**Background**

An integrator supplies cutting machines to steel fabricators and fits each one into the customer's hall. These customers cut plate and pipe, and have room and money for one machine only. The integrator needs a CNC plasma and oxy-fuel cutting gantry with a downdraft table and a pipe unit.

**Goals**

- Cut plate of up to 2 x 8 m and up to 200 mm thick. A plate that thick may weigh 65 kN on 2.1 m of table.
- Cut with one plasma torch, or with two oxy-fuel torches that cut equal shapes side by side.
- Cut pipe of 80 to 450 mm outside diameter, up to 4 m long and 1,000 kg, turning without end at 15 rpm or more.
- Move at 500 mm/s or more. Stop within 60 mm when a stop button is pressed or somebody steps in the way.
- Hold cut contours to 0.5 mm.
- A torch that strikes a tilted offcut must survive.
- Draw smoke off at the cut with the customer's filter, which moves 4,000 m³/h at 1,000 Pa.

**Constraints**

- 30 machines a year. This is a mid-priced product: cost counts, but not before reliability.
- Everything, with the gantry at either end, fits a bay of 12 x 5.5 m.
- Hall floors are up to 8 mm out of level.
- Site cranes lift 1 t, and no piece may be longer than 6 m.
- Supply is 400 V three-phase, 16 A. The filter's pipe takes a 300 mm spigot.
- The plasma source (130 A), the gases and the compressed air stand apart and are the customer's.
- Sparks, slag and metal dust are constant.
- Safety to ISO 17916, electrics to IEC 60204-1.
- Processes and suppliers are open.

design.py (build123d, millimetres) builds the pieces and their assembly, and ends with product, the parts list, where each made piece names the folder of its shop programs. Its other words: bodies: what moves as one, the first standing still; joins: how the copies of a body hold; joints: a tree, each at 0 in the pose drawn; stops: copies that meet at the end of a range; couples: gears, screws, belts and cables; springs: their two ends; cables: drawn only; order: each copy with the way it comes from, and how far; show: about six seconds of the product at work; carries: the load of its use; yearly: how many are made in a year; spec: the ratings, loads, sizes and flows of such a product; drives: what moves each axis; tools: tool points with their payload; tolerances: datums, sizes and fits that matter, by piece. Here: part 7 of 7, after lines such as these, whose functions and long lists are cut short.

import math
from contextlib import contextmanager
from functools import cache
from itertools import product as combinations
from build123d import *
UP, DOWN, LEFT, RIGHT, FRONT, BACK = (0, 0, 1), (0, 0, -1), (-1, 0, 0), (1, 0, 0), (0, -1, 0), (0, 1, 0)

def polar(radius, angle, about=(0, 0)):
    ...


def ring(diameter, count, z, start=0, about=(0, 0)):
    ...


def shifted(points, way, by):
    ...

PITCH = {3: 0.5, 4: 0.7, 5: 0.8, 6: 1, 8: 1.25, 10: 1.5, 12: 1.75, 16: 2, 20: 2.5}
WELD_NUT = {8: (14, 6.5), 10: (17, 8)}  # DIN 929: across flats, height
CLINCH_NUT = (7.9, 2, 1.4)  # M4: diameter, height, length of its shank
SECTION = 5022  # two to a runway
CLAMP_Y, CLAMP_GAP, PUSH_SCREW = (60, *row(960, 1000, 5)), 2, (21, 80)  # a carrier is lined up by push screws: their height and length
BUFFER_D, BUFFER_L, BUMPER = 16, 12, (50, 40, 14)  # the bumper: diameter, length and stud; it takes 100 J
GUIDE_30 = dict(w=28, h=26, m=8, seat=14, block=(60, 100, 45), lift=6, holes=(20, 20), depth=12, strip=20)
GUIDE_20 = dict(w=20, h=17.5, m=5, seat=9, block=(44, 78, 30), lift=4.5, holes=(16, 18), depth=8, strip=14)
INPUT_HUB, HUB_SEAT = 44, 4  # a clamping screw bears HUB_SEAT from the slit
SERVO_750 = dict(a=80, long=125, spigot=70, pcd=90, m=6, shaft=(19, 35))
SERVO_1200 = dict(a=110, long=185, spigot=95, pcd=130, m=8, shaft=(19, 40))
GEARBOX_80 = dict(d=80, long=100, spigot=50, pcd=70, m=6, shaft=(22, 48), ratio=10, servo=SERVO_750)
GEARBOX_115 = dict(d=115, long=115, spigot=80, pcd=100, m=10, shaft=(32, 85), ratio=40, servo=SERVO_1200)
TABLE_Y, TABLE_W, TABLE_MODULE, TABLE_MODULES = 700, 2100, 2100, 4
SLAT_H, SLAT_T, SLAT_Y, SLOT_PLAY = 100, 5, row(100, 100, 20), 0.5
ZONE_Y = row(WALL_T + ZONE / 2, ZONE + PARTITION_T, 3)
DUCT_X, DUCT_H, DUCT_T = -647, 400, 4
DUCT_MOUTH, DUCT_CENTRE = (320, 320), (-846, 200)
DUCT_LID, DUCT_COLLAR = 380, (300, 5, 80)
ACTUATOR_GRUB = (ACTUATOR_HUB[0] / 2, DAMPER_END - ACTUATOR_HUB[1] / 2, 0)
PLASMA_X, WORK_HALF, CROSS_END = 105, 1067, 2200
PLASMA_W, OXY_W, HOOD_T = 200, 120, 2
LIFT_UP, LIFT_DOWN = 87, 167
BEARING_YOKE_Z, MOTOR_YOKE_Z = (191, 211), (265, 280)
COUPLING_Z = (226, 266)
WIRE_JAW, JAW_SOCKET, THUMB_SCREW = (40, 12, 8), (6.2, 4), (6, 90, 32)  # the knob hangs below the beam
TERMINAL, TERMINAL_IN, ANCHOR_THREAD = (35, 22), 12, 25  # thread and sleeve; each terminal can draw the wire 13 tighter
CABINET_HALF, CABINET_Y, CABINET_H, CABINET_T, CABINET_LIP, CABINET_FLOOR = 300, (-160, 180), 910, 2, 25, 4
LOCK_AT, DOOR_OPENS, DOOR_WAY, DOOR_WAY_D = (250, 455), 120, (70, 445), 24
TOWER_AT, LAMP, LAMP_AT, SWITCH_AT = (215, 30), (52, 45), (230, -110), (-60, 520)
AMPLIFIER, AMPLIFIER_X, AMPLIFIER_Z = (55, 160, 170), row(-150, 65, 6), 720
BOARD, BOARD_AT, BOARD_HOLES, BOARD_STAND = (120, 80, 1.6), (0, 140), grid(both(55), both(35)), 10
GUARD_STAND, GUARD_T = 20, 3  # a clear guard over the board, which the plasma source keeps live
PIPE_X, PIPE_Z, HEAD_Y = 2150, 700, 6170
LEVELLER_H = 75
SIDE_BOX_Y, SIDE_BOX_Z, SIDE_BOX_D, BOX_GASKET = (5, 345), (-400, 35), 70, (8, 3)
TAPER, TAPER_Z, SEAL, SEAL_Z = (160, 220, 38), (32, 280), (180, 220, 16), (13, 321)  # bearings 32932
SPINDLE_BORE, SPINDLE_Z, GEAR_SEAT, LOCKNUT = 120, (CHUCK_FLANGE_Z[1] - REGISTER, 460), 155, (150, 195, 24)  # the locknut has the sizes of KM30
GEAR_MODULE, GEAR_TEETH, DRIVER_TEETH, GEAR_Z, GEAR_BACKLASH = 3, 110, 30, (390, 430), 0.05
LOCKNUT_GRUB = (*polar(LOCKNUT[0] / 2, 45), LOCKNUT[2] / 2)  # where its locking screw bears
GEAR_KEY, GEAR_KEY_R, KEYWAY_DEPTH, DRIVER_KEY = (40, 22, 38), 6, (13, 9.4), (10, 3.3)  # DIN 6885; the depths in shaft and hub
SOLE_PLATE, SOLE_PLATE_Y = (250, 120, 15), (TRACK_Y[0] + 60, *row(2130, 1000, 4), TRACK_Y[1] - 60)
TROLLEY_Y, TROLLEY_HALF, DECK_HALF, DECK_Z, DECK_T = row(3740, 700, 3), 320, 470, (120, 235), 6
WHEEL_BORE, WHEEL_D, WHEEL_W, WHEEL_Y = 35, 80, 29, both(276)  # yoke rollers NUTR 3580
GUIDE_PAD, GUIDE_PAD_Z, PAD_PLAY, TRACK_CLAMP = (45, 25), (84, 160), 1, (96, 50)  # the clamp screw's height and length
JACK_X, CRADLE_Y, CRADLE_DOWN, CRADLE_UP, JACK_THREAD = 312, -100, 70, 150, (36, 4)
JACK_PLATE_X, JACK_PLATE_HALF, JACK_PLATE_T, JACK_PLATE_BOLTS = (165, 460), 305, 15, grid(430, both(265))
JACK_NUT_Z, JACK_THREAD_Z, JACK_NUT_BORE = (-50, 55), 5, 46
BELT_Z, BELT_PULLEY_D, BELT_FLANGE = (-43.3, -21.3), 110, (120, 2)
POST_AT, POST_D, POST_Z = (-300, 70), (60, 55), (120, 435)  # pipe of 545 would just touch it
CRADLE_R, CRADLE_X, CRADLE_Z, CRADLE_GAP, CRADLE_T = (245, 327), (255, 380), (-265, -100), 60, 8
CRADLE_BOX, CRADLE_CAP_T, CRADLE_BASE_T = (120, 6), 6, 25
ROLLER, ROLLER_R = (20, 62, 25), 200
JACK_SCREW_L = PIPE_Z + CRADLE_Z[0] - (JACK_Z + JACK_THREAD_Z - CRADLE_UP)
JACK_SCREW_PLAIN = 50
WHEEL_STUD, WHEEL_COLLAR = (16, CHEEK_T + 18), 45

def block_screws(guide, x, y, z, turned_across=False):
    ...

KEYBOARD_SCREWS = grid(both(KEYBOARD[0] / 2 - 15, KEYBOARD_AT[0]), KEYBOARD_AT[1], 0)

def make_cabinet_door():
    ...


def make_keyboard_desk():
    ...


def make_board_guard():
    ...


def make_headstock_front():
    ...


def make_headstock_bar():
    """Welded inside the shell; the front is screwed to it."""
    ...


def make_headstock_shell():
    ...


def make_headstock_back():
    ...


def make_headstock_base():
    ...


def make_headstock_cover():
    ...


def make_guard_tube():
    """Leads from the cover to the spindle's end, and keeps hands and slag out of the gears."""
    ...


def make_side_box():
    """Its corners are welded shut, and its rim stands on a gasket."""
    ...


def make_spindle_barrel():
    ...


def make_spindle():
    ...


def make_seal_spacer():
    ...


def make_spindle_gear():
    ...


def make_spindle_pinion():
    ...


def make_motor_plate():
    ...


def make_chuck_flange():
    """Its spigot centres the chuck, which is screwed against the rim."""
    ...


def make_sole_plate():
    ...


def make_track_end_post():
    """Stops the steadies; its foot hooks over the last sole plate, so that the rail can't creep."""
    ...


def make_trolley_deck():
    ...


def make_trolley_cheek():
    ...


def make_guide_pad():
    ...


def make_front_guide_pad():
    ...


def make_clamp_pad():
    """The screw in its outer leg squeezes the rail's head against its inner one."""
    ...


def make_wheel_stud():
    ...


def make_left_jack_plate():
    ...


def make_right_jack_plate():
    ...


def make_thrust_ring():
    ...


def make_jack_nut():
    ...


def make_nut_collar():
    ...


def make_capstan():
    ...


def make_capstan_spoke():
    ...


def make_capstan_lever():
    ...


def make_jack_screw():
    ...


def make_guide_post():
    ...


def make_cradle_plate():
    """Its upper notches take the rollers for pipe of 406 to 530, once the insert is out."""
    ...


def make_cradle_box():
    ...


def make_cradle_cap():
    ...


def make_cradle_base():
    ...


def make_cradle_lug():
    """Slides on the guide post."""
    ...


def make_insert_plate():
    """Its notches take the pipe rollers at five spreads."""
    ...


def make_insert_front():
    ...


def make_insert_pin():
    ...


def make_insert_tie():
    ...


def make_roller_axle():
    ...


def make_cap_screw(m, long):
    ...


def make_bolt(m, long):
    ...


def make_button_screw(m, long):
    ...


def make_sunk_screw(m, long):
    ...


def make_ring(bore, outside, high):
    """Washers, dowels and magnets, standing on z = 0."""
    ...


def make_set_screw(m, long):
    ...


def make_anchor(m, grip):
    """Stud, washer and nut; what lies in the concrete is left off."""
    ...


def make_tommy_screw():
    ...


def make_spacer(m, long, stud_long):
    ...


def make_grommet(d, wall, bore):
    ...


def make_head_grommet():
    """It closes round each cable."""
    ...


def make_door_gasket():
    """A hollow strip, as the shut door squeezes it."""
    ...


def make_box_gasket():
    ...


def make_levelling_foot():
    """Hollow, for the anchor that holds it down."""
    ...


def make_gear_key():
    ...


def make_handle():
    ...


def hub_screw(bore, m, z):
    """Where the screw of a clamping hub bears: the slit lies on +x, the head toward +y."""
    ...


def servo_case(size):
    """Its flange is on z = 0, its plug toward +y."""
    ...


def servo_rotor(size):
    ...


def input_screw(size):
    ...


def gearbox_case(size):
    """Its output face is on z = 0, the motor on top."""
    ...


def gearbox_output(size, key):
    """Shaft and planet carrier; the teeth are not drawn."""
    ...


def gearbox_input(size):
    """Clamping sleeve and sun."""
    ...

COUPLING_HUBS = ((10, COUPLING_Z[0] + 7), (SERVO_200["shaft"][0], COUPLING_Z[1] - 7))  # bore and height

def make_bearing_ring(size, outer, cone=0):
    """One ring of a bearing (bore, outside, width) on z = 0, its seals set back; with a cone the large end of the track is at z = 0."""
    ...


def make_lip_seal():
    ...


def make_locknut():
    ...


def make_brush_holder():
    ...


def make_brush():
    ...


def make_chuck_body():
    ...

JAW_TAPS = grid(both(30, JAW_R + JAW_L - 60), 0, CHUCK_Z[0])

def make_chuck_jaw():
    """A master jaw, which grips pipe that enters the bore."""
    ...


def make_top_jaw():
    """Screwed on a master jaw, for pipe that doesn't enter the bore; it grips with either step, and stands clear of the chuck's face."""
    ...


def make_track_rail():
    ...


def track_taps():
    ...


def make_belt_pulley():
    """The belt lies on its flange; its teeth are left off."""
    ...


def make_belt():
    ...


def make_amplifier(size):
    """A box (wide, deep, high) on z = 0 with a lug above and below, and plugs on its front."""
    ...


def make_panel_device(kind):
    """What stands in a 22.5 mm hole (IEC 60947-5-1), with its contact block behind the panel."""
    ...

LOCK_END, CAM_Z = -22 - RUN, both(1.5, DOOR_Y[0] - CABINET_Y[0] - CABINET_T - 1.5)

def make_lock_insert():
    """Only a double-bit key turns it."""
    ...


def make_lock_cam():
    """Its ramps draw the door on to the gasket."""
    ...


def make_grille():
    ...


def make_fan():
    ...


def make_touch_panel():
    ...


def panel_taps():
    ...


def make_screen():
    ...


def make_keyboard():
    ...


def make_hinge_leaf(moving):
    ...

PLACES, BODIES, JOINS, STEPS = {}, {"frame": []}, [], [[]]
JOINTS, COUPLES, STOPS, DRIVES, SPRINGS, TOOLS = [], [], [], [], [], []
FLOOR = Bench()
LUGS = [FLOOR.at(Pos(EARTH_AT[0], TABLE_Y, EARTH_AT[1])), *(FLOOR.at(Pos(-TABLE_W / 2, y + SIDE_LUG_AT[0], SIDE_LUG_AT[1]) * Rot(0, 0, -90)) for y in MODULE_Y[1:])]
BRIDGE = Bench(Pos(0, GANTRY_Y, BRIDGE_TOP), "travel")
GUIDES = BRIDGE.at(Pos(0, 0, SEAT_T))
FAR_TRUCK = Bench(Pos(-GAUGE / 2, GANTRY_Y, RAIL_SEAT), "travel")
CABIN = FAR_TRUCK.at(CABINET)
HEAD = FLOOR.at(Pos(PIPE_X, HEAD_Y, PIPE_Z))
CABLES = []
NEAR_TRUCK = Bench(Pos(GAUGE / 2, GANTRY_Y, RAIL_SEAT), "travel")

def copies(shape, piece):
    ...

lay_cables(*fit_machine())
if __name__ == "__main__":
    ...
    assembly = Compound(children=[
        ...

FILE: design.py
        *copies(make_spacer(3, GUARD_STAND, 6), "Guard spacer"),  # Guard spacer
        *copies(make_board_guard(), "Board guard"),  # Board guard
        *copies(make_grille(), "Fan grille"),  # Fan grille
        *copies(make_fan(), "Fan"),  # Fan
        *copies(make_grille(), "Outlet grille"),  # Outlet grille
        *copies(make_panel_device("switch"), "Main switch"),  # Main switch
        *copies(make_panel_device("lamp"), "Ready lamp"),  # Ready lamp
        *copies(make_panel_device("tower"), "Tower base"),  # Tower base
        *copies(make_ring(0, *LAMP), "Green lamp"),  # Green lamp
        *copies(make_ring(0, *LAMP), "Red lamp"),  # Red lamp
        *copies(make_cabinet_door(), "Cabinet door"),  # Cabinet door
        *copies(make_door_gasket(), "Door gasket"),  # Door gasket
        *copies(make_grommet(DOOR_WAY_D, CABINET_T, 18), "Door grommet"),  # Door grommet
        *copies(make_touch_panel(), "Touch panel"),  # Touch panel
        *copies(make_screen(), "Screen"),  # Screen
        *copies(make_keyboard_desk(), "Keyboard desk"),  # Keyboard desk
        *copies(make_keyboard(), "Keyboard"),  # Keyboard
        *copies(make_panel_device("lock"), "Lock body"),  # Lock body
        *copies(make_lock_insert(), "Lock insert"),  # Lock insert
        *copies(make_lock_cam(), "Lock cam"),  # Lock cam
        *copies(make_hinge_leaf(True), "Door leaf"),  # Door leaf
        *copies(make_hinge_leaf(False), "Frame leaf"),  # Frame leaf
        *copies(make_headstock_base(), "Headstock base"),  # Headstock base
        *copies(make_headstock_shell(), "Headstock shell"),  # Headstock shell
        *copies(make_headstock_front(), "Headstock front"),  # Headstock front
        *copies(make_headstock_bar(), "Headstock bar"),  # Headstock bar
        *copies(make_headstock_back(), "Headstock back"),  # Headstock back
        *copies(make_levelling_foot(), "Levelling foot"),  # Levelling foot
        *copies(make_anchor(10, LEVELLER_H), "Anchor M10"),  # Anchor M10
        *copies(make_head_grommet(), "Head grommet"),  # Head grommet
        *copies(make_spindle_barrel(), "Spindle barrel"),  # Spindle barrel
        *copies(make_bearing_ring(TAPER, True, 6), "Taper cup"),  # Taper cup
        *copies(make_bearing_ring(TAPER, False, 6), "Taper cone"),  # Taper cone
        *copies(make_lip_seal(), "Lip seal"),  # Lip seal
        *copies(make_spindle(), "Spindle"),  # Spindle
        *copies(make_seal_spacer(), "Seal spacer"),  # Seal spacer
        *copies(make_motor_plate(), "Motor plate"),  # Motor plate
        *copies(gearbox_case(GEARBOX_115), "Rotator gearbox"),  # Rotator gearbox
        *copies(gearbox_output(GEARBOX_115, DRIVER_KEY), "Rotator gearbox output"),  # Rotator gearbox output
        *copies(gearbox_input(GEARBOX_115), "Rotator gearbox input"),  # Rotator gearbox input
        *copies(servo_case(SERVO_1200), "Rotator servo"),  # Rotator servo
        *copies(servo_rotor(SERVO_1200), "Rotator servo rotor"),  # Rotator servo rotor
        *copies(make_spindle_pinion(), "Spindle pinion"),  # Spindle pinion
        *copies(make_brush_holder(), "Brush holder"),  # Brush holder
        *copies(make_brush(), "Brush"),  # Brush
        *copies(make_gear_key(), "Gear key"),  # Gear key
        *copies(make_spindle_gear(), "Spindle gear"),  # Spindle gear
        *copies(make_locknut(), "Spindle locknut"),  # Spindle locknut
        *copies(make_chuck_flange(), "Chuck flange"),  # Chuck flange

        *copies(make_chuck_body(), "Chuck body"),  # Chuck body
        *copies(make_chuck_jaw(), "Chuck jaw"),  # Chuck jaw
        *copies(make_top_jaw(), "Top jaw"),  # Top jaw
        *copies(make_headstock_cover(), "Headstock cover"),  # Headstock cover
        *copies(make_guard_tube(), "Guard tube"),  # Guard tube
        *copies(make_amplifier((AMPLIFIER[1], AMPLIFIER[0], AMPLIFIER[2])), "Rotator amplifier"),  # Rotator amplifier
        *copies(make_spacer(5, SIDE_BOX_D - HOOD_T, 8), "Box spacer"),  # Box spacer
        *copies(make_side_box(), "Side box"),  # Side box
        *copies(make_box_gasket(), "Box gasket"),  # Box gasket
        *copies(make_sole_plate(), "Sole plate"),  # Sole plate
        *copies(make_track_rail(), "Track rail"),  # Track rail
        *copies(make_anchor(12, SOLE_PLATE[2]), "Anchor M12"),  # Anchor M12
        *copies(make_track_end_post(), "Track end post"),  # Track end post
        *copies(make_trolley_deck(), "Trolley deck"),  # Trolley deck
        *copies(make_trolley_cheek(), "Trolley cheek"),  # Trolley cheek
        *copies(make_wheel_stud(), "Wheel stud"),  # Wheel stud
        *copies(make_bearing_ring((WHEEL_BORE, WHEEL_D, WHEEL_W), False), "Wheel inner"),  # Wheel inner
        *copies(make_bearing_ring((WHEEL_BORE, WHEEL_D, WHEEL_W), True), "Wheel"),  # Wheel
        *copies(make_guide_pad(), "Guide pad"),  # Guide pad
        *copies(make_front_guide_pad(), "Front guide pad"),  # Front guide pad
        *copies(make_clamp_pad(), "Clamp pad"),  # Clamp pad
        *copies(make_left_jack_plate(), "Left jack plate"),  # Left jack plate
        *copies(make_thrust_ring(), "Thrust ring"),  # Thrust ring
        *copies(make_jack_nut(), "Jack nut"),  # Jack nut
        *copies(make_nut_collar(), "Nut collar"),  # Nut collar
        *copies(make_right_jack_plate(), "Right jack plate"),  # Right jack plate
        *copies(make_capstan(), "Capstan"),  # Capstan
        *copies(make_capstan_spoke(), "Capstan spoke"),  # Capstan spoke
        *copies(make_belt_pulley(), "Belt pulley"),  # Belt pulley
        *copies(make_belt(), "Belt"),  # Belt
        *copies(make_guide_post(), "Guide post"),  # Guide post
        *copies(make_cradle_plate(), "Cradle plate"),  # Cradle plate
        *copies(make_cradle_box(), "Cradle box"),  # Cradle box
        *copies(make_cradle_cap(), "Cradle cap"),  # Cradle cap
        *copies(make_cradle_base(), "Cradle base"),  # Cradle base
        *copies(make_cradle_lug(), "Cradle lug"),  # Cradle lug
        *copies(make_jack_screw(), "Jack screw"),  # Jack screw
        *copies(make_ring(13.5, 44, 4), "Stop washer"),  # Stop washer
        *copies(make_insert_plate(), "Insert plate"),  # Insert plate
        *copies(make_insert_pin(), "Insert pin"),  # Insert pin
        *copies(make_insert_tie(), "Insert tie"),  # Insert tie
        *copies(make_insert_front(), "Insert front"),  # Insert front
        *copies(make_handle(), "Handle"),  # Handle
        *copies(make_roller_axle(), "Roller axle"),  # Roller axle
        *copies(make_bearing_ring(ROLLER, False), "Roller inner"),  # Roller inner
        *copies(make_bearing_ring(ROLLER, True), "Pipe roller"),  # Pipe roller
        *copies(make_tommy_screw(), "Track clamp"),  # Track clamp
        *copies(make_capstan_lever(), "Capstan lever"),  # Capstan lever
        *copies(make_bolt(8, 20), "Bolt M8x20"),  # Bolt M8x20
        *copies(make_bolt(10, 20), "Bolt M10x20"),  # Bolt M10x20
        *copies(make_bolt(10, 25), "Bolt M10x25"),  # Bolt M10x25
        *copies(make_bolt(10, 30), "Bolt M10x30"),  # Bolt M10x30
        *copies(make_bolt(10, 60), "Bolt M10x60"),  # Bolt M10x60
        *copies(make_bolt(12, 16), "Bolt M12x16"),  # Bolt M12x16
        *copies(make_bolt(12, 25), "Bolt M12x25"),  # Bolt M12x25
        *copies(make_bolt(12, 45), "Bolt M12x45"),  # Bolt M12x45
        *copies(make_bolt(16, 35), "Bolt M16x35"),  # Bolt M16x35
        *copies(make_bolt(16, 50), "Bolt M16x50"),  # Bolt M16x50
        *copies(make_button_screw(4, 8), "Button screw M4x8"),  # Button screw M4x8
        *copies(make_button_screw(4, 10), "Button screw M4x10"),  # Button screw M4x10
        *copies(make_button_screw(4, 12), "Button screw M4x12"),  # Button screw M4x12
        *copies(make_button_screw(5, 8), "Button screw M5x8"),  # Button screw M5x8
        *copies(make_button_screw(5, 10), "Button screw M5x10"),  # Button screw M5x10
        *copies(make_button_screw(6, 8), "Button screw M6x8"),  # Button screw M6x8
        *copies(make_button_screw(6, 10), "Button screw M6x10"),  # Button screw M6x10
        *copies(make_button_screw(6, 14), "Button screw M6x14"),  # Button screw M6x14
        *copies(make_button_screw(6, 16), "Button screw M6x16"),  # Button screw M6x16
        *copies(make_button_screw(10, 30), "Button screw M10x30"),  # Button screw M10x30
        *copies(make_cap_screw(3, 8), "Cap screw M3x8"),  # Cap screw M3x8
        *copies(make_cap_screw(3, 12), "Cap screw M3x12"),  # Cap screw M3x12
        *copies(make_cap_screw(4, 8), "Cap screw M4x8"),  # Cap screw M4x8
        *copies(make_cap_screw(4, 12), "Cap screw M4x12"),  # Cap screw M4x12
        *copies(make_cap_screw(4, 20), "Cap screw M4x20"),  # Cap screw M4x20
        *copies(make_cap_screw(4, 25), "Cap screw M4x25"),  # Cap screw M4x25
        *copies(make_cap_screw(5, 8), "Cap screw M5x8"),  # Cap screw M5x8
        *copies(make_cap_screw(5, 10), "Cap screw M5x10"),  # Cap screw M5x10
        *copies(make_cap_screw(5, 16), "Cap screw M5x16"),  # Cap screw M5x16
        *copies(make_cap_screw(5, 20), "Cap screw M5x20"),  # Cap screw M5x20
        *copies(make_cap_screw(5, 30), "Cap screw M5x30"),  # Cap screw M5x30
        *copies(make_cap_screw(5, 80), "Cap screw M5x80"),  # Cap screw M5x80
        *copies(make_cap_screw(6, 12), "Cap screw M6x12"),  # Cap screw M6x12
        *copies(make_cap_screw(6, 16), "Cap screw M6x16"),  # Cap screw M6x16
        *copies(make_cap_screw(6, 20), "Cap screw M6x20"),  # Cap screw M6x20
        *copies(make_cap_screw(6, 25), "Cap screw M6x25"),  # Cap screw M6x25
        *copies(make_cap_screw(6, 30), "Cap screw M6x30"),  # Cap screw M6x30
        *copies(make_cap_screw(6, 35), "Cap screw M6x35"),  # Cap screw M6x35
        *copies(make_cap_screw(8, 12), "Cap screw M8x12"),  # Cap screw M8x12
        *copies(make_cap_screw(8, 20), "Cap screw M8x20"),  # Cap screw M8x20
        *copies(make_cap_screw(8, 25), "Cap screw M8x25"),  # Cap screw M8x25
        *copies(make_cap_screw(8, 30), "Cap screw M8x30"),  # Cap screw M8x30
        *copies(make_cap_screw(8, 60), "Cap screw M8x60"),  # Cap screw M8x60
        *copies(make_cap_screw(8, 75), "Cap screw M8x75"),  # Cap screw M8x75
        *copies(make_cap_screw(10, 35), "Cap screw M10x35"),  # Cap screw M10x35
        *copies(make_cap_screw(12, 30), "Cap screw M12x30"),  # Cap screw M12x30
        *copies(make_cap_screw(12, 40), "Cap screw M12x40"),  # Cap screw M12x40
        *copies(make_cap_screw(16, 110), "Cap screw M16x110"),  # Cap screw M16x110
        *copies(make_cap_screw(20, 40), "Cap screw M20x40"),  # Cap screw M20x40
        *copies(make_set_screw(5, 6), "Set screw M5x6"),  # Set screw M5x6
        *copies(make_set_screw(8, 12), "Set screw M8x12"),  # Set screw M8x12
        *copies(make_set_screw(8, 25), "Set screw M8x25"),  # Set screw M8x25
        *copies(make_set_screw(12, PUSH_SCREW[1]), "Set screw M12x80"),  # Set screw M12x80
        *copies(make_sunk_screw(5, 20), "Sunk screw M5x20"),  # Sunk screw M5x20
        *copies(make_sunk_screw(6, 20), "Sunk screw M6x20"),  # Sunk screw M6x20
        *copies(make_sunk_screw(8, 25), "Sunk screw M8x25"),  # Sunk screw M8x25
    ])

S235, DC01, C45, AL = "mild steel S235", "steel DC01", "steel C45", "aluminium 6061-T6"
BLUE, ORANGE, BLACK = "#1e90e6 paint", "#f28a14 paint", "#202124 paint"
MILL_SCALE = "blackened steel"
RUNWAY_GREY, TABLE_GREY, CABINET_GREY = "#a4adba paint", "#8d95a2 paint", "#c3c7c7 paint"
ZINC, BLACKENED, ANODISED, BLACK_ANODISED = "zinc steel", "blackened steel", "aluminium", "black anodised aluminium"
SIZE_30, SIZE_20 = (f"linear guide, size {size} rail, ball blocks with scrapers and lubrication units" for size in (30, 20))
RACK_SET = "rack and pinion, module 2, hardened and ground, 24 teeth with keyway, for shrinking on"
AXIS_SERVO, AXIS_GEARBOX = "AC servo motor 400 V 750 W, 2.4 N m, with absolute encoder", "planetary gearbox 10:1, size 80, output in taper rollers for 4,000 N radial"
ROTATOR_SERVO, ROTATOR_GEARBOX = "AC servo motor 400 V 1200 W, 3.8 N m, with absolute encoder and brake", "planetary gearbox 40:1, size 115"
LIFT_SERVO = "AC servo motor 400 V 200 W, 0.64 N m, with absolute encoder and brake"
AIR_ACTUATOR = "rotary air cylinder 10 N m with 24 V valve and hollow shaft"
TORCH = "plasma machine torch 130 A, 50 mm"
CHUCK = "three-jaw scroll chuck DIN 6350, 500 mm, 190 mm bore"
YOKE_ROLLER, PIPE_ROLLER = "yoke-type track roller bearing NUTR 3580, 35 x 80 x 29", "yoke-type track roller bearing 20 x 62 x 25"
FASTENERS = {"Cap screw": "ISO4762", "Bolt": "ISO4017", "Button screw": "ISO7380", "Sunk screw": "ISO10642", "Set screw": "ISO4026"}


def male(d, start, end, pitch=None):
    return [{"male": True, "d": d, "pitch": pitch or PITCH[d], "from": [0, 0, start], "to": [0, 0, end]}]


def female(points, way, d, depth, pitch=None):
    return [{"male": False, "d": d, "pitch": pitch or PITCH[d], "from": list(a), "to": list(b)} for a, b in zip(points, shifted(points, way, -depth))]


def hub_thread(bore, m, z):
    return female(shifted([hub_screw(bore, m, z)], FRONT, HUB_SEAT + 0.75), BACK, m, 3 * m)


def block_threads(guide):
    return female(block_screws(guide, 0, 0, guide["block"][2]), UP, guide["m"], guide["depth"])


def gearbox_threads(size):
    servo = size["servo"]
    return female(ring(size["pcd"], 4, 0, 45), DOWN, size["m"], 16) + female(ring(servo["pcd"], 4, size["long"], 45), UP, servo["m"], 15)


def bought(name, material, finish, grams, threads=None):
    return {"bought": name, "material": material, "finish": finish, "grams": grams, **({"threads": threads} if threads else {})}


def steel(name, grams, finish=ZINC, threads=None):
    return bought(name, C45, finish, grams, threads)


def rubber(name, grams):
    return bought(name, "rubber NBR", "black rubber", grams)


def weld_nut(m, grams):
    high = WELD_NUT[m][1]
    return bought(f"weld nut DIN 929 M{m}", S235, "steel", grams, female([(0, 0, high)], UP, m, high + 0.8))


LOCKNUT_THREADS = (female([(0, 0, LOCKNUT[2])], UP, LOCKNUT[0], LOCKNUT[2], 2)
                   + female([(*polar(LOCKNUT[1] / 2, 45), LOCKNUT_GRUB[2])], (*polar(1, 45), 0), 8, (LOCKNUT[1] - LOCKNUT[0]) / 2))
THREADS = {  # where two made pieces screw together
    "Guide post": male(12, 3, JACK_PLATE_T),
    "Wheel stud": male(WHEEL_STUD[0], 4, WHEEL_STUD[1]),
    "Left jack plate": female([(*POST_AT, JACK_PLATE_T)], UP, 12, JACK_PLATE_T),
    "Jack screw": male(20, 4, 24) + male(JACK_THREAD[0], -JACK_SCREW_L, -JACK_SCREW_PLAIN, JACK_THREAD[1]),
    "Jack nut": female([(0, 0, JACK_NUT_Z[1])], UP, JACK_THREAD[0], JACK_NUT_Z[1] - JACK_THREAD_Z, JACK_THREAD[1]),
    "Cradle base": female([(JACK_X - CRADLE_X[1] + CRADLE_BOX[0] / 2, 0, CRADLE_Z[0])], DOWN, 20, CRADLE_BASE_T),
    "Spindle": male(LOCKNUT[0], GEAR_Z[1], SPINDLE_Z[1], 2),
}


def made(material, finish, *names):
    return {name: {"folder": name.lower().replace(" ", "_"), "material": material, "finish": finish, **({"threads": THREADS[name]} if name in THREADS else {})} for name in names}


PANEL_THREAD = male(22, 0, -14, 1.5)
PIECES = {
    **made(S235, RUNWAY_GREY, "Bottom flange", "Runway web", "Top flange", "Runway rib", "Foot plate", "End foot", "Fishplate", "Buffer post", "Chain trough",
           "Feed trough"),
    **made(S235, BLACK, "Carrier foot", "Carrier web", "Carrier head", "Left carrier head", "Carrier shoulder"),
    **made(S235, ZINC, "Rail clamp", "End stop", "Sole plate", "Track end post", "Drive plate", "Spring seat", "Bearing retainer", "Damper flap", "Damper shaft",
           "Lift flag", "Mounting plate", "Guide pad", "Front guide pad", "Clamp pad", "Carrier clamp", "Wire jaw"),
    **made(S235, TABLE_GREY, "Table side", "Table end", "Table partition", "Zone floor", "Duct wall", "Slag shield", "Bin tub", "Bin end", "Table strap", "Duct lid",
           "Duct flange", "Duct collar", "Earth lug", "Bearer post", "Far table side", "Line cover"),
    **made(S235, MILL_SCALE, "Slat", "Slat bearer"),
    **made(S235, BLUE, "Near sole", "Far sole", "Near outer wall", "Near inner wall", "Far outer wall", "Far inner wall", "Near deck", "Far deck", "Truck nose",
           "Leg back", "Leg cap", "Leg bar", "Leg gusset", "Leg hatch", "Chain arm", "Bridge beam", "Bridge end", "Bridge foot", "Bridge tie", "Chain tray",
           "Oxy chain guide", "Plasma chain guide", "Cross dog", "Guard tube", "Headstock front", "Headstock shell", "Headstock back", "Headstock base",
           "Headstock cover", "Side box", "Trolley deck", "Trolley cheek", "Left jack plate", "Right jack plate", "Capstan lever", "Cradle plate", "Cradle box",
           "Cradle cap", "Cradle base", "Cradle lug", "Insert plate", "Insert front", "Insert pin", "Insert tie", "Striker", "Park dog", "Front rail seat",
           "Rear rail seat", "Bridge shoulder", "Headstock bar"),
    **made(S235, ORANGE, "Truck cover", "Near curtain post", "Far curtain post", "Curtain arm", "Post foot", "Cabinet arm", "Cabinet arm flange", "Gas panel",
           "Hose arch", "Plasma rear wall", "Oxy rear wall", "Oxy tail", "Tail floor", "Tail web", "Tail deck"),
    **made(DC01, ORANGE, "Near end cover", "Far end cover", "Hood side", "Plasma hood", "Oxy hood", "Hood duct"),
    **made(DC01, CABINET_GREY, "Cabinet shell", "Cabinet roof", "Cabinet sill", "Cabinet door", "Keyboard desk", "Ram shroud"),
    **made(S235, CABINET_GREY, "Cabinet floor"),
    **made(AL, ANODISED, "Pulley block", "Wire pulley", "Plasma saddle", "Oxy saddle", "Back plate", "Carriage brace", "Bearing yoke", "Motor yoke", "Ram", "Nut bracket",
           "Wire clamp", "Wire anchor"),
    **made(AL, BLACK_ANODISED, "Holder foot"),
    **made(S235, BLACKENED, "Plasma holder", "Oxy holder", "Holder plate", "Motor plate", "Thrust ring"),
    **made(C45, BLACKENED, "Spindle barrel", "Spindle", "Spindle gear", "Spindle pinion", "Chuck flange", "Nut collar", "Capstan", "Spring cup", "Wheel stud"),
    **made(C45, "steel", "Seal spacer"),
    **made("alloy steel 42CrMo4", BLACKENED, "Capstan spoke"),
    **made(C45, ZINC, "Jack screw", "Guide post", "Roller axle"),
    **made("phosphor bronze", "bronze", "Jack nut"),
    **made("spring steel", "blackened steel", "Drive spring"),
    **made("FR4", "green", "Torch board"),
    **made("acrylic", "clear", "Board guard"),
    "Nut M16": {"bought": "ISO4032 M16"},
    "Washer M10": {"bought": "ISO7089 M10"},
    "Leg dowel": {"bought": "ISO2338 10x30"},
    "Spring pin": {"bought": "ISO2338 8x30"},
    "Yoke dowel": {"bought": "ISO2338 5x24"},
    "Ball": {"bought": "BALL 8"},
    "Magnet": steel("NdFeB pot magnet 16 x 4.5, 95 N", 7),
    "Locknut M6": {"bought": "ISO4035 M6"},
    "Clinch nut": steel("self-clinching nut M4 for 2 mm sheet", 1, threads=female([(0, 0, CLINCH_NUT[1])], UP, 4, sum(CLINCH_NUT[1:]))),
    "Weld nut M8": weld_nut(8, 5),
    "Weld nut M10": weld_nut(10, 10),
    "Earth stud": bought("weld stud M6 with washer and nut, for an earth wire", S235, "copper", 6),
    "Earth boss": bought("weld-on earthing boss with stud M6, washer and nut", S235, "copper", 22),
    "Wire terminal": bought("swage stud M6 for 3 mm wire rope", "stainless steel 316", "stainless steel", 12, male(6, 0, TERMINAL[0])),
    "Track clamp": steel("tommy screw DIN 6304 M10 x 50", 85, ZINC, male(10, 0, -TRACK_CLAMP[1])),
    "Anchor M10": steel("wedge anchor M10 with nut and washer", 70),
    "Long anchor M6": steel("wedge anchor M6 with nut and washer, long", 6),
    "Floor grommet": rubber("cable grommet 90 mm", 18),
    "Door grommet": rubber("cable grommet 24 mm", 2),
    "Head grommet": rubber("sealing grommet 50 mm for three cables", 25),
    "Tray trim": rubber("edge trim for 5 mm sheet, 370 long", 7),
    "Window trim": rubber("edge trim for 5 mm sheet, 210 long", 4),
    "Port trim": rubber("edge trim for 6 mm sheet, 260 long", 5),
    "Door gasket": bought("self-adhesive hollow sealing strip 12 x 23, squeezed to 20", "rubber EPDM", "black rubber", 300),
    "Box gasket": bought("self-adhesive EPDM foam strip 8 x 4.5, squeezed to 3", "foam", "black rubber", 8),
    "Rail wiper": rubber("profile wiper for size 30 rail and rack", 10),
    "Pulley bearing inner": {"bought": "BEARING 6000"},
    "Pulley bearing outer": {"bought": "BEARING 6000"},
    "Screw locknut": {"bought": "ISO4035 M12x1"},
    "Toothed washer": steel("toothed lock washer DIN 6798 A 5.3", 0.4),
    "Stop washer": steel("large washer ISO 7094 M12", 43),
    "Anchor M16": steel("wedge anchor M16 with nut and washer", 110),
    "Anchor M12": steel("wedge anchor M12 with nut and washer", 46),
    "Anchor M6": steel("wedge anchor M6 with nut and washer", 5),
    "Shoulder screw": steel("shoulder screw ISO 7379 12 x 20, M10", 40, BLACKENED, male(10, 0, -14)),
    "Thrust washer": steel("PTFE-faced thrust washer 12 x 24 x 1.5", 4, "steel"),
    "Thumb screw": steel("knurled thumb screw M6 x 90 with 32 mm knob and key socket", 85, ZINC, male(6, 0, -THUMB_SCREW[1])),
    "Buffer": bought("rubber buffer 16 x 12 with M5 stud", "rubber NBR", "black rubber", 7, male(5, 0, -8)),
    "Bumper": bought("cellular polyurethane bumper 50 x 40 with M10 stud, 100 J", "rubber NBR", "black rubber", 90, male(10, 0, -BUMPER[2])),
    "Park magnet": steel("rubber-coated pot magnet 16 x 12 with M5 stud, 30 N", 16, "black rubber", male(5, 0, -8)),
    "Magnet keeper": steel("steel counterpart 16 x 12 with M5 stud, for a pot magnet", 20, ZINC, male(5, 0, -8)),
    "Access plug": bought("snap-in blanking plug 80 mm", "LDPE", "black plastic", 12),
    "Grommet": rubber("cable grommet 20 mm", 4),
    "Table grommet": rubber("cable grommet 14 mm for 5 mm sheet", 2),
    "Hood grommet": rubber("cable grommet 12 mm", 1),
    "Levelling foot": steel("hollow levelling foot M20, 90 mm", 800, ZINC, male(20, 30, LEVELLER_H)),
    "Gear key": steel("parallel key DIN 6885 40 x 22, cut to 38, corners rounded", 255, "steel"),
    "Handle": bought("bow handle", "PA6-GF30", "black plastic", 45),
    "Plate spacer": steel("hexagon spacer M6 x 15", 7, ZINC, female([(0, 0, 15)], UP, 6, 15)),
    "Board spacer": steel("hexagon spacer M3 x 10, male and female", 2, ZINC, male(3, 0, -5) + female([(0, 0, BOARD_STAND)], UP, 3, 7.5)),
    "Guard spacer": steel("hexagon spacer M3 x 20, male and female", 3, ZINC, male(3, 0, -6) + female([(0, 0, GUARD_STAND)], UP, 3, 7.5)),
    "Box spacer": steel("hexagon spacer M5 x 68, male and female", 28, ZINC, male(5, 0, -8) + female([(0, 0, SIDE_BOX_D - HOOD_T)], UP, 5, 12.5)),
    "Travel rail": steel(SIZE_30, 10600, "steel"),
    "Joint rail": steel(SIZE_30, 2520, "steel"),
    "Travel rail strip": bought("self-adhesive cover strip for size 30 rail", "stainless steel 316", "stainless steel", 480),
    "Cross rail strip": bought("self-adhesive cover strip for size 20 rail", "stainless steel 316", "stainless steel", 130),
    "Travel block": steel(SIZE_30, 880, "steel", block_threads(GUIDE_30)),
    "Cross rail": steel(SIZE_20, 8460, "steel"),
    "Cross block": steel(SIZE_20, 300, "steel", block_threads(GUIDE_20)),
    "Lift rail": steel(SIZE_20 + ", short", 950, "steel"),
    "Lift block": steel(SIZE_20 + ", short", 300, "steel", block_threads(GUIDE_20)),
    "Rack": steel(RACK_SET, 3650, "steel"),
    "Pinion": steel(RACK_SET, 265, BLACKENED),
    "Axis servo": bought(AXIS_SERVO, AL, BLACK, 2100),
    "Axis servo rotor": steel(AXIS_SERVO, 700, "steel"),
    "Axis gearbox": steel(AXIS_GEARBOX, 1500, "aluminium", gearbox_threads(GEARBOX_80)),
    "Axis gearbox output": steel(AXIS_GEARBOX, 600, "steel"),
    "Axis gearbox input": steel(AXIS_GEARBOX, 250, "steel", hub_thread(SERVO_750["shaft"][0], 5, input_screw(GEARBOX_80)[2])),
    "Rotator servo": bought(ROTATOR_SERVO, AL, BLACK, 5200),
    "Rotator servo rotor": steel(ROTATOR_SERVO, 1800, "steel"),
    "Rotator gearbox": steel(ROTATOR_GEARBOX, 5200, "aluminium", gearbox_threads(GEARBOX_115)),
    "Rotator gearbox output": steel(ROTATOR_GEARBOX, 2400, "steel"),
    "Rotator gearbox input": steel(ROTATOR_GEARBOX, 280, "steel", hub_thread(SERVO_1200["shaft"][0], 5, input_screw(GEARBOX_115)[2])),
    "Lift servo": bought(LIFT_SERVO, AL, BLACK, 1100),
    "Lift servo rotor": steel(LIFT_SERVO, 300, "steel"),
    "Ball screw": steel("ball screw 16 x 5 with flanged nut", 530, "steel", male(12, BEARING_YOKE_Z[1], COUPLING_Z[0] - 2, 1)),
    "Ball nut": steel("ball screw 16 x 5 with flanged nut", 190, "steel"),
    "Coupling": bought("helical beam coupling 10 / 14 with clamping hubs", AL, "aluminium", 65, [t for bore, z in COUPLING_HUBS for t in hub_thread(bore, 4, z)]),
    "Screw bearing outer": steel("double-row angular-contact bearing 3201-2RS", 35, "steel"),
    "Screw bearing inner": steel("double-row angular-contact bearing 3201-2RS", 20, "steel"),
    "Taper cup": steel("taper roller bearing 32932", 1500, "steel"),
    "Taper cone": steel("taper roller bearing 32932", 2700, "steel"),
    "Lip seal": bought("radial lip seal 180 x 220 x 16", "rubber NBR", "black rubber", 210),
    "Spindle locknut": steel("locknut M150 x 2 with a hole for its locking screw", 1900, BLACKENED, LOCKNUT_THREADS),
    "Brush holder": bought("return-current brush 200 A in sprung, insulated holder", "brass C360", "brass", 330),
    "Brush": bought("return-current brush 200 A in sprung, insulated holder", "copper", "copper", 60),
    "Chuck body": steel(CHUCK, 118000, "steel"),
    "Chuck jaw": steel(CHUCK, 2700, "steel", female(JAW_TAPS, DOWN, 20, 30)),
    "Top jaw": steel("two-step top jaw for three-jaw chuck 500 mm", 1850, "steel"),
    "Track rail": steel("rail DIN 5901 S18, 5 m", 91500, "#2b2a2c paint", [t for points, way in track_taps() for t in female(points, way, 6, 18)]),
    "Wheel inner": steel(YOKE_ROLLER, 270, BLACKENED),
    "Wheel": steel(YOKE_ROLLER, 620, BLACKENED),
    "Roller inner": steel(PIPE_ROLLER, 130, BLACKENED),
    "Pipe roller": steel(PIPE_ROLLER, 340, BLACKENED),
    "Belt pulley": bought("timing pulley HTD 8M, 44 teeth, with one flange", AL, "aluminium", 390, female([(BELT_PULLEY_D / 2, 0, sum(BELT_Z) / 2)], RIGHT, 8, 25)),
    "Belt": bought("timing belt HTD 8M x 20, 1600 long", "rubber CR", "black rubber", 170),
    "Damper actuator": bought(AIR_ACTUATOR, AL, "aluminium", 1000),
    "Actuator output": steel(AIR_ACTUATOR, 290, "steel", female([ACTUATOR_GRUB], RIGHT, 5, 6)),
    "Pillow block": bought("pillow block with plain bearing, 12 mm", "sintered bronze", "bronze", 130),
    "Plasma chain": bought("energy chain 70 x 50, R 200", "PA6-GF30", "black plastic", 520),
    "Oxy chain": bought("energy chain 70 x 50, R 120", "PA6-GF30", "black plastic", 340),
    "Travel chain": bought("energy chain 200 x 70, R 185", "PA6-GF30", "black plastic", 900),
    "Cross chain end": bought("end bracket for energy chain 70 x 50", "PA6-GF30", "black plastic", 55),
    "Travel chain end": bought("end bracket for energy chain 200 x 70", "PA6-GF30", "black plastic", 170),
    "Plasma torch": bought(TORCH, "brass C360", "stainless steel", 1400),
    "Electrode": bought(TORCH, "copper", "copper", 20),
    "Nozzle": bought(TORCH, "copper", "copper", 90),
    "Shield cup": bought(TORCH, "brass C360", "chrome", 180),
    "Oxy torch": bought("oxy-fuel machine torch 32 mm with valves and flashback arrestors", "brass C360", "brass", 1700),
    "Height sensor": bought("capacitive height sensor 24 V with ignition electrode and clamp, for a 32 mm torch", "stainless steel 316", "stainless steel", 220),
    "Crash switch": bought("inductive proximity sensor 24 V, 6.5 x 30, 1.5 mm range", "stainless steel 316", "stainless steel", 6),
    "Gas valve": bought("gas solenoid valve block 24 V 8 W", "brass C360", "black plastic", 700),
    "Gas manifold": bought("gas manifold with shut-off and proportional pressure valves 24 V 8 W, G1/4 and G3/8 LH", "brass C360", "brass", 3200),
    "Gas console": bought("plasma gas console 24 V", DC01, "grey paint", 5000),
    "Ignition console": bought("plasma ignition console 130 A, with ohmic plate sensing", DC01, "dark grey paint", 6000),
    "Feed box": bought("IP65 connection box with mains socket 400 V 16 A, and terminals for the torch lead and the work return", AL, "grey paint", 3500),
    "Gas inlet": bought("gas inlet with filters, regulators and flashback arrestors for fuel gas, oxygen and air", "brass C360", "brass", 5200),
    "IO box": bought("IP67 bus I/O box 24 V, eight ports, outputs on their own supply", "PBT-GF30", "black plastic", 150),
    "Limit switch": bought("inductive proximity sensor 24 V, 8 mm range", "PBT-GF30", "yellow plastic", 25),
    "Light curtain": bought("safety light curtain 24 V, 300 mm", AL, "#f2d21b paint", 420),
    "Servo amplifier": bought("servo amplifier 400 V, 3 A rated, 9 A peak, with brake output, safe torque off and dynamic brake", "PC-ABS V0", "dark grey plastic", 1400),
    "Rotator amplifier": bought("flat servo amplifier 400 V, 4 A rated, 12 A peak, with brake output and safe torque off", "PC-ABS V0", "dark grey plastic", 1600),
    "Mains filter": bought("mains filter 400 V 16 A", AL, "aluminium", 1000),
    "Braking resistor": bought("braking resistor 100 ohm, 200 W", AL, "aluminium", 500),
    "DIN rail": steel("top-hat rail EN 60715, 35 x 7.5", 160),
    "Power supply": bought("power supply 400 V to 24 V 10 A, with rail clip", "PA6 V0", "aluminium", 900),
    "Controller": bought("CNC controller 24 V, with rail clip", "PA6 V0", "#e2701a plastic", 600),
    "IO module": bought("I/O module 24 V, 16 in and 16 out, with rail clip", "PA6 V0", "dark grey plastic", 350),
    "Safety relay": bought("two-channel safety relay 24 V with instant and delayed contacts, with rail clip", "PA6 V0", "yellow plastic", 350),
    "Breaker": bought("circuit breaker, three poles, 16 A, with rail clip", "PA6 V0", "white plastic", 350),
    **dict.fromkeys(("Contactor", "Backup contactor"), bought("contactor 400 V 18 A, 24 V coil, mirror contact, with rail clip", "PA6 V0", "grey plastic", 490)),
    "Terminal strip": bought("terminal blocks 4 mm2 with earth terminals, with rail clip", "PA6 V0", "grey plastic", 400),
    "Stop button": bought("emergency stop button 22 mm, two contacts", "PA6 V0", "red plastic", 70, PANEL_THREAD),
    "Main switch": bought("main switch 400 V 25 A, three poles", "PA6 V0", "red plastic", 160, PANEL_THREAD),
    "Ready lamp": bought("LED lamp 24 V 1 W", "PC", "white plastic", 50, PANEL_THREAD),
    "Tower base": bought("LED signal tower 24 V 3 W", "PC", "black plastic", 110, PANEL_THREAD),
    "Green lamp": bought("LED signal tower 24 V 3 W", "PC", "#2fae72 plastic", 50),
    "Red lamp": bought("LED signal tower 24 V 3 W", "PC", "red plastic", 50),
    "Panel nut": bought("panel nut M22 x 1.5", "PA6", "black plastic", 2, female([(0, 0, 5)], UP, 22, 5, 1.5)),
    "Gland": bought("cable gland M25", "PA6", "grey plastic", 14, male(25, 0, -12, 1.5)),
    "Gland nut": bought("gland nut M25 x 1.5", "PA6", "grey plastic", 3, female([(0, 0, 5)], UP, 25, 5, 1.5)),
    "Small gland": bought("cable gland M12", "PA6", "grey plastic", 4, male(12, 0, -12, 1.5)),
    "Small gland nut": bought("gland nut M12 x 1.5", "PA6", "grey plastic", 1, female([(0, 0, 5)], UP, 12, 5, 1.5)),
    "Lock body": bought("quarter-turn cam lock with double-bit insert", "zinc", "black plastic", 40, PANEL_THREAD),
    "Lock insert": bought("quarter-turn cam lock with double-bit insert", "zinc", "chrome", 25, female([(0, 0, LOCK_END)], DOWN, 6, 12)),
    "Lock cam": steel("ramped cam for quarter-turn lock, 40 mm", 30),
    "Fan grille": bought("filter fan 24 V 10 W", "ABS V0", "light grey plastic", 350),
    "Fan": bought("filter fan 24 V 10 W", "ABS V0", "black plastic", 700),
    "Outlet grille": bought("outlet filter", "ABS V0", "light grey plastic", 350),
    "Touch panel": bought("touch panel 15 inch, 24 V 30 W", AL, "grey paint", 4200, female(panel_taps(), DOWN, 4, 10)),
    "Screen": bought("touch panel 15 inch, 24 V 30 W", "glass", "black plastic", 500),
    "Keyboard": bought("process keyboard", "ABS", "dark grey plastic", 700, female(KEYBOARD_SCREWS, DOWN, 4, 10)),
    "Door leaf": bought("corner hinge, 120 degrees", "zinc", "black plastic", 50),
    "Frame leaf": bought("corner hinge, 120 degrees", "zinc", "black plastic", 70),
    **{name: {"bought": f"{FASTENERS[kind]} {size}", "finish": ZINC} for name in PLACES for kind, _, size in [name.rpartition(" ")] if kind in FASTENERS},
}


def towing(by):
    """The cross axis with both oxy-fuel carriages clamped to its wire."""
    return {"cross": PICK_UP + by, "oxy 2": by, "oxy 1": by}


PICK_UP = -750  # where the plasma carriage stands while they are clamped on or let go
FUMES = {  # from the first zone through the whole duct, to the collar that the filter's pipe goes on
    "of": "air", "bar": 0.01, "bore": 100, "open": {"damper 1": 60},
    "in": [0, TABLE_Y + ZONE_Y[0], DUCT_H + 50], "out": [DUCT_CENTRE[0], TABLE_Y + TABLE_MODULES * TABLE_MODULE + DUCT_COLLAR[2] / 2, DUCT_CENTRE[1]]}
product = {
    "name": "CNC plasma and oxy-fuel cutting gantry with pipe unit",
    "yearly": 30,
    "pieces": PIECES,
    "bodies": BODIES,
    "joins": JOINS,
    "joints": JOINTS,
    "couples": COUPLES,
    "stops": STOPS,
    "springs": SPRINGS,
    "drives": DRIVES,
    "tools": TOOLS,
    "tolerances": {"together": [["Bridge foot", "Leg cap"], ["Back plate", "Bearing yoke"], ["Back plate", "Motor yoke"]]},
    # Supply: 400 V three-phase, 16 A, from the feed box through the travel chain to the main switch, breaker, filter and two contactors in series.
    # 400 V behind the contactors: six servo amplifiers (9 A peak; two travel, cross, three lifts) with one braking resistor, and the rotator's (12 A peak).
    # 24 V, 10 A, from the power supply: controller, I/O, safety relay, panel, fan, lamps, brakes and sensors; through the safety relay: torch board and gas valves.
    # Each servo has one hybrid cable from its amplifier for power, brake and absolute encoder.
    # The servo bus runs from the controller through the six amplifiers to the terminal strip, and with supply and torque-off wires on to the rotator's amplifier.
    # Lift, cross, park and crash switches, height sensors, igniters and gas valves go to their carriage's I/O box, and from there by bus cable to the controller.
    # A crash switch stops the axes, the arc and the gas. A park switch locks its lift over the far truck; where it leaves its dog, the controller learns where that carriage is towed, and holds the cross drive to its rated 950 N.
    # The limit switches of both trucks, which also square the gantry, the lamps and the gas panel go to the I/O module; so does the damper bus, by the terminal strip and the feed box.
    # The torch board takes the arc voltage through an isolating amplifier and starts the source by a relay; before piercing, the plasma torch finds the plate by the wire on its shield.
    # Three stop buttons and the light curtain go to the safety relay, each by its own cable. At once it cuts the 24 V of the torch board, and of all gas valves at the
    # I/O module and at the controller's bus plugs, and has the controller brake the axes: 850 kg from 590 mm/s with 5,700 N is 26 mm, and 45 with the reaction time.
    # After 0.3 s it switches the amplifiers' torque off and drops both contactors. If the mains fail, the amplifiers short their motors, which brakes them.
    # The plasma lead (130 A) comes from the feed box; air, oxygen and fuel gas come from the gas inlet, which stands in the open, apart from it.
    # The return current leaves each table module by its own lug and 35 mm2 cable, and the pipe by the brush.
    # The lead also holds the pilot wire and the cores that work the ignition console. The lugs' faces and the seats of slats and bearers are left unpainted.
    # Earth wires go from the terminal strip to the mounting plate, the cabinet's floor and door and the far truck, from the rotator's amplifier to the headstock and
    # its side box, from the feed box to each runway, and across each runway's splice.
    "cables": CABLES,
    "order": STEPS[0],
    "show": [
        {"move": {"travel": -3600, **towing(0), "damper 3": 60}, "seconds": 1},
        {"move": towing(450), "seconds": 0.3},
        {"move": {"plasma lift": -150, "oxy 1 lift": -150, "oxy 2 lift": -150}, "seconds": 0.4},
        {"move": towing(1550), "seconds": 0.6},
        {"move": {"travel": -4700, "damper 3": 0, "damper 2": 60}, "seconds": 0.7},
        {"move": towing(450), "seconds": 0.6},
        {"move": {"plasma lift": LIFT_UP, "oxy 1 lift": 0, "oxy 2 lift": 0, "damper 2": 0}, "seconds": 0.4},
        {"move": towing(0), "seconds": 0.3},
        {"move": {"travel": -700, "cross": PIPE_X - PLASMA_X}, "seconds": 1.1},
        {"move": {"plasma lift": 0}, "seconds": 0.3},
        {"move": {"rotator": 360}, "seconds": 1.2, "steady": True},
        {"move": {"cross": 0}, "seconds": 0.6},
        {"move": {"travel": 0}, "seconds": 0.4},
    ],
    "carries": [
        {"on": [f"Slat-{i + 1}" for i in range(len(SLAT_Y))], "newtons": 65000},  # plate 200 thick on one module
        {"on": [f"Pipe roller-{i + 1}" for i in range(4 * len(TROLLEY_Y))], "newtons": 10000},
    ],
    "spec": {
        "grams": 7750000,
        "size": [None, 2 * SECTION, None],
        "volts": 400,
        "flows": [FUMES],  # the cutting gases run in hoses and bought valves
    },
}
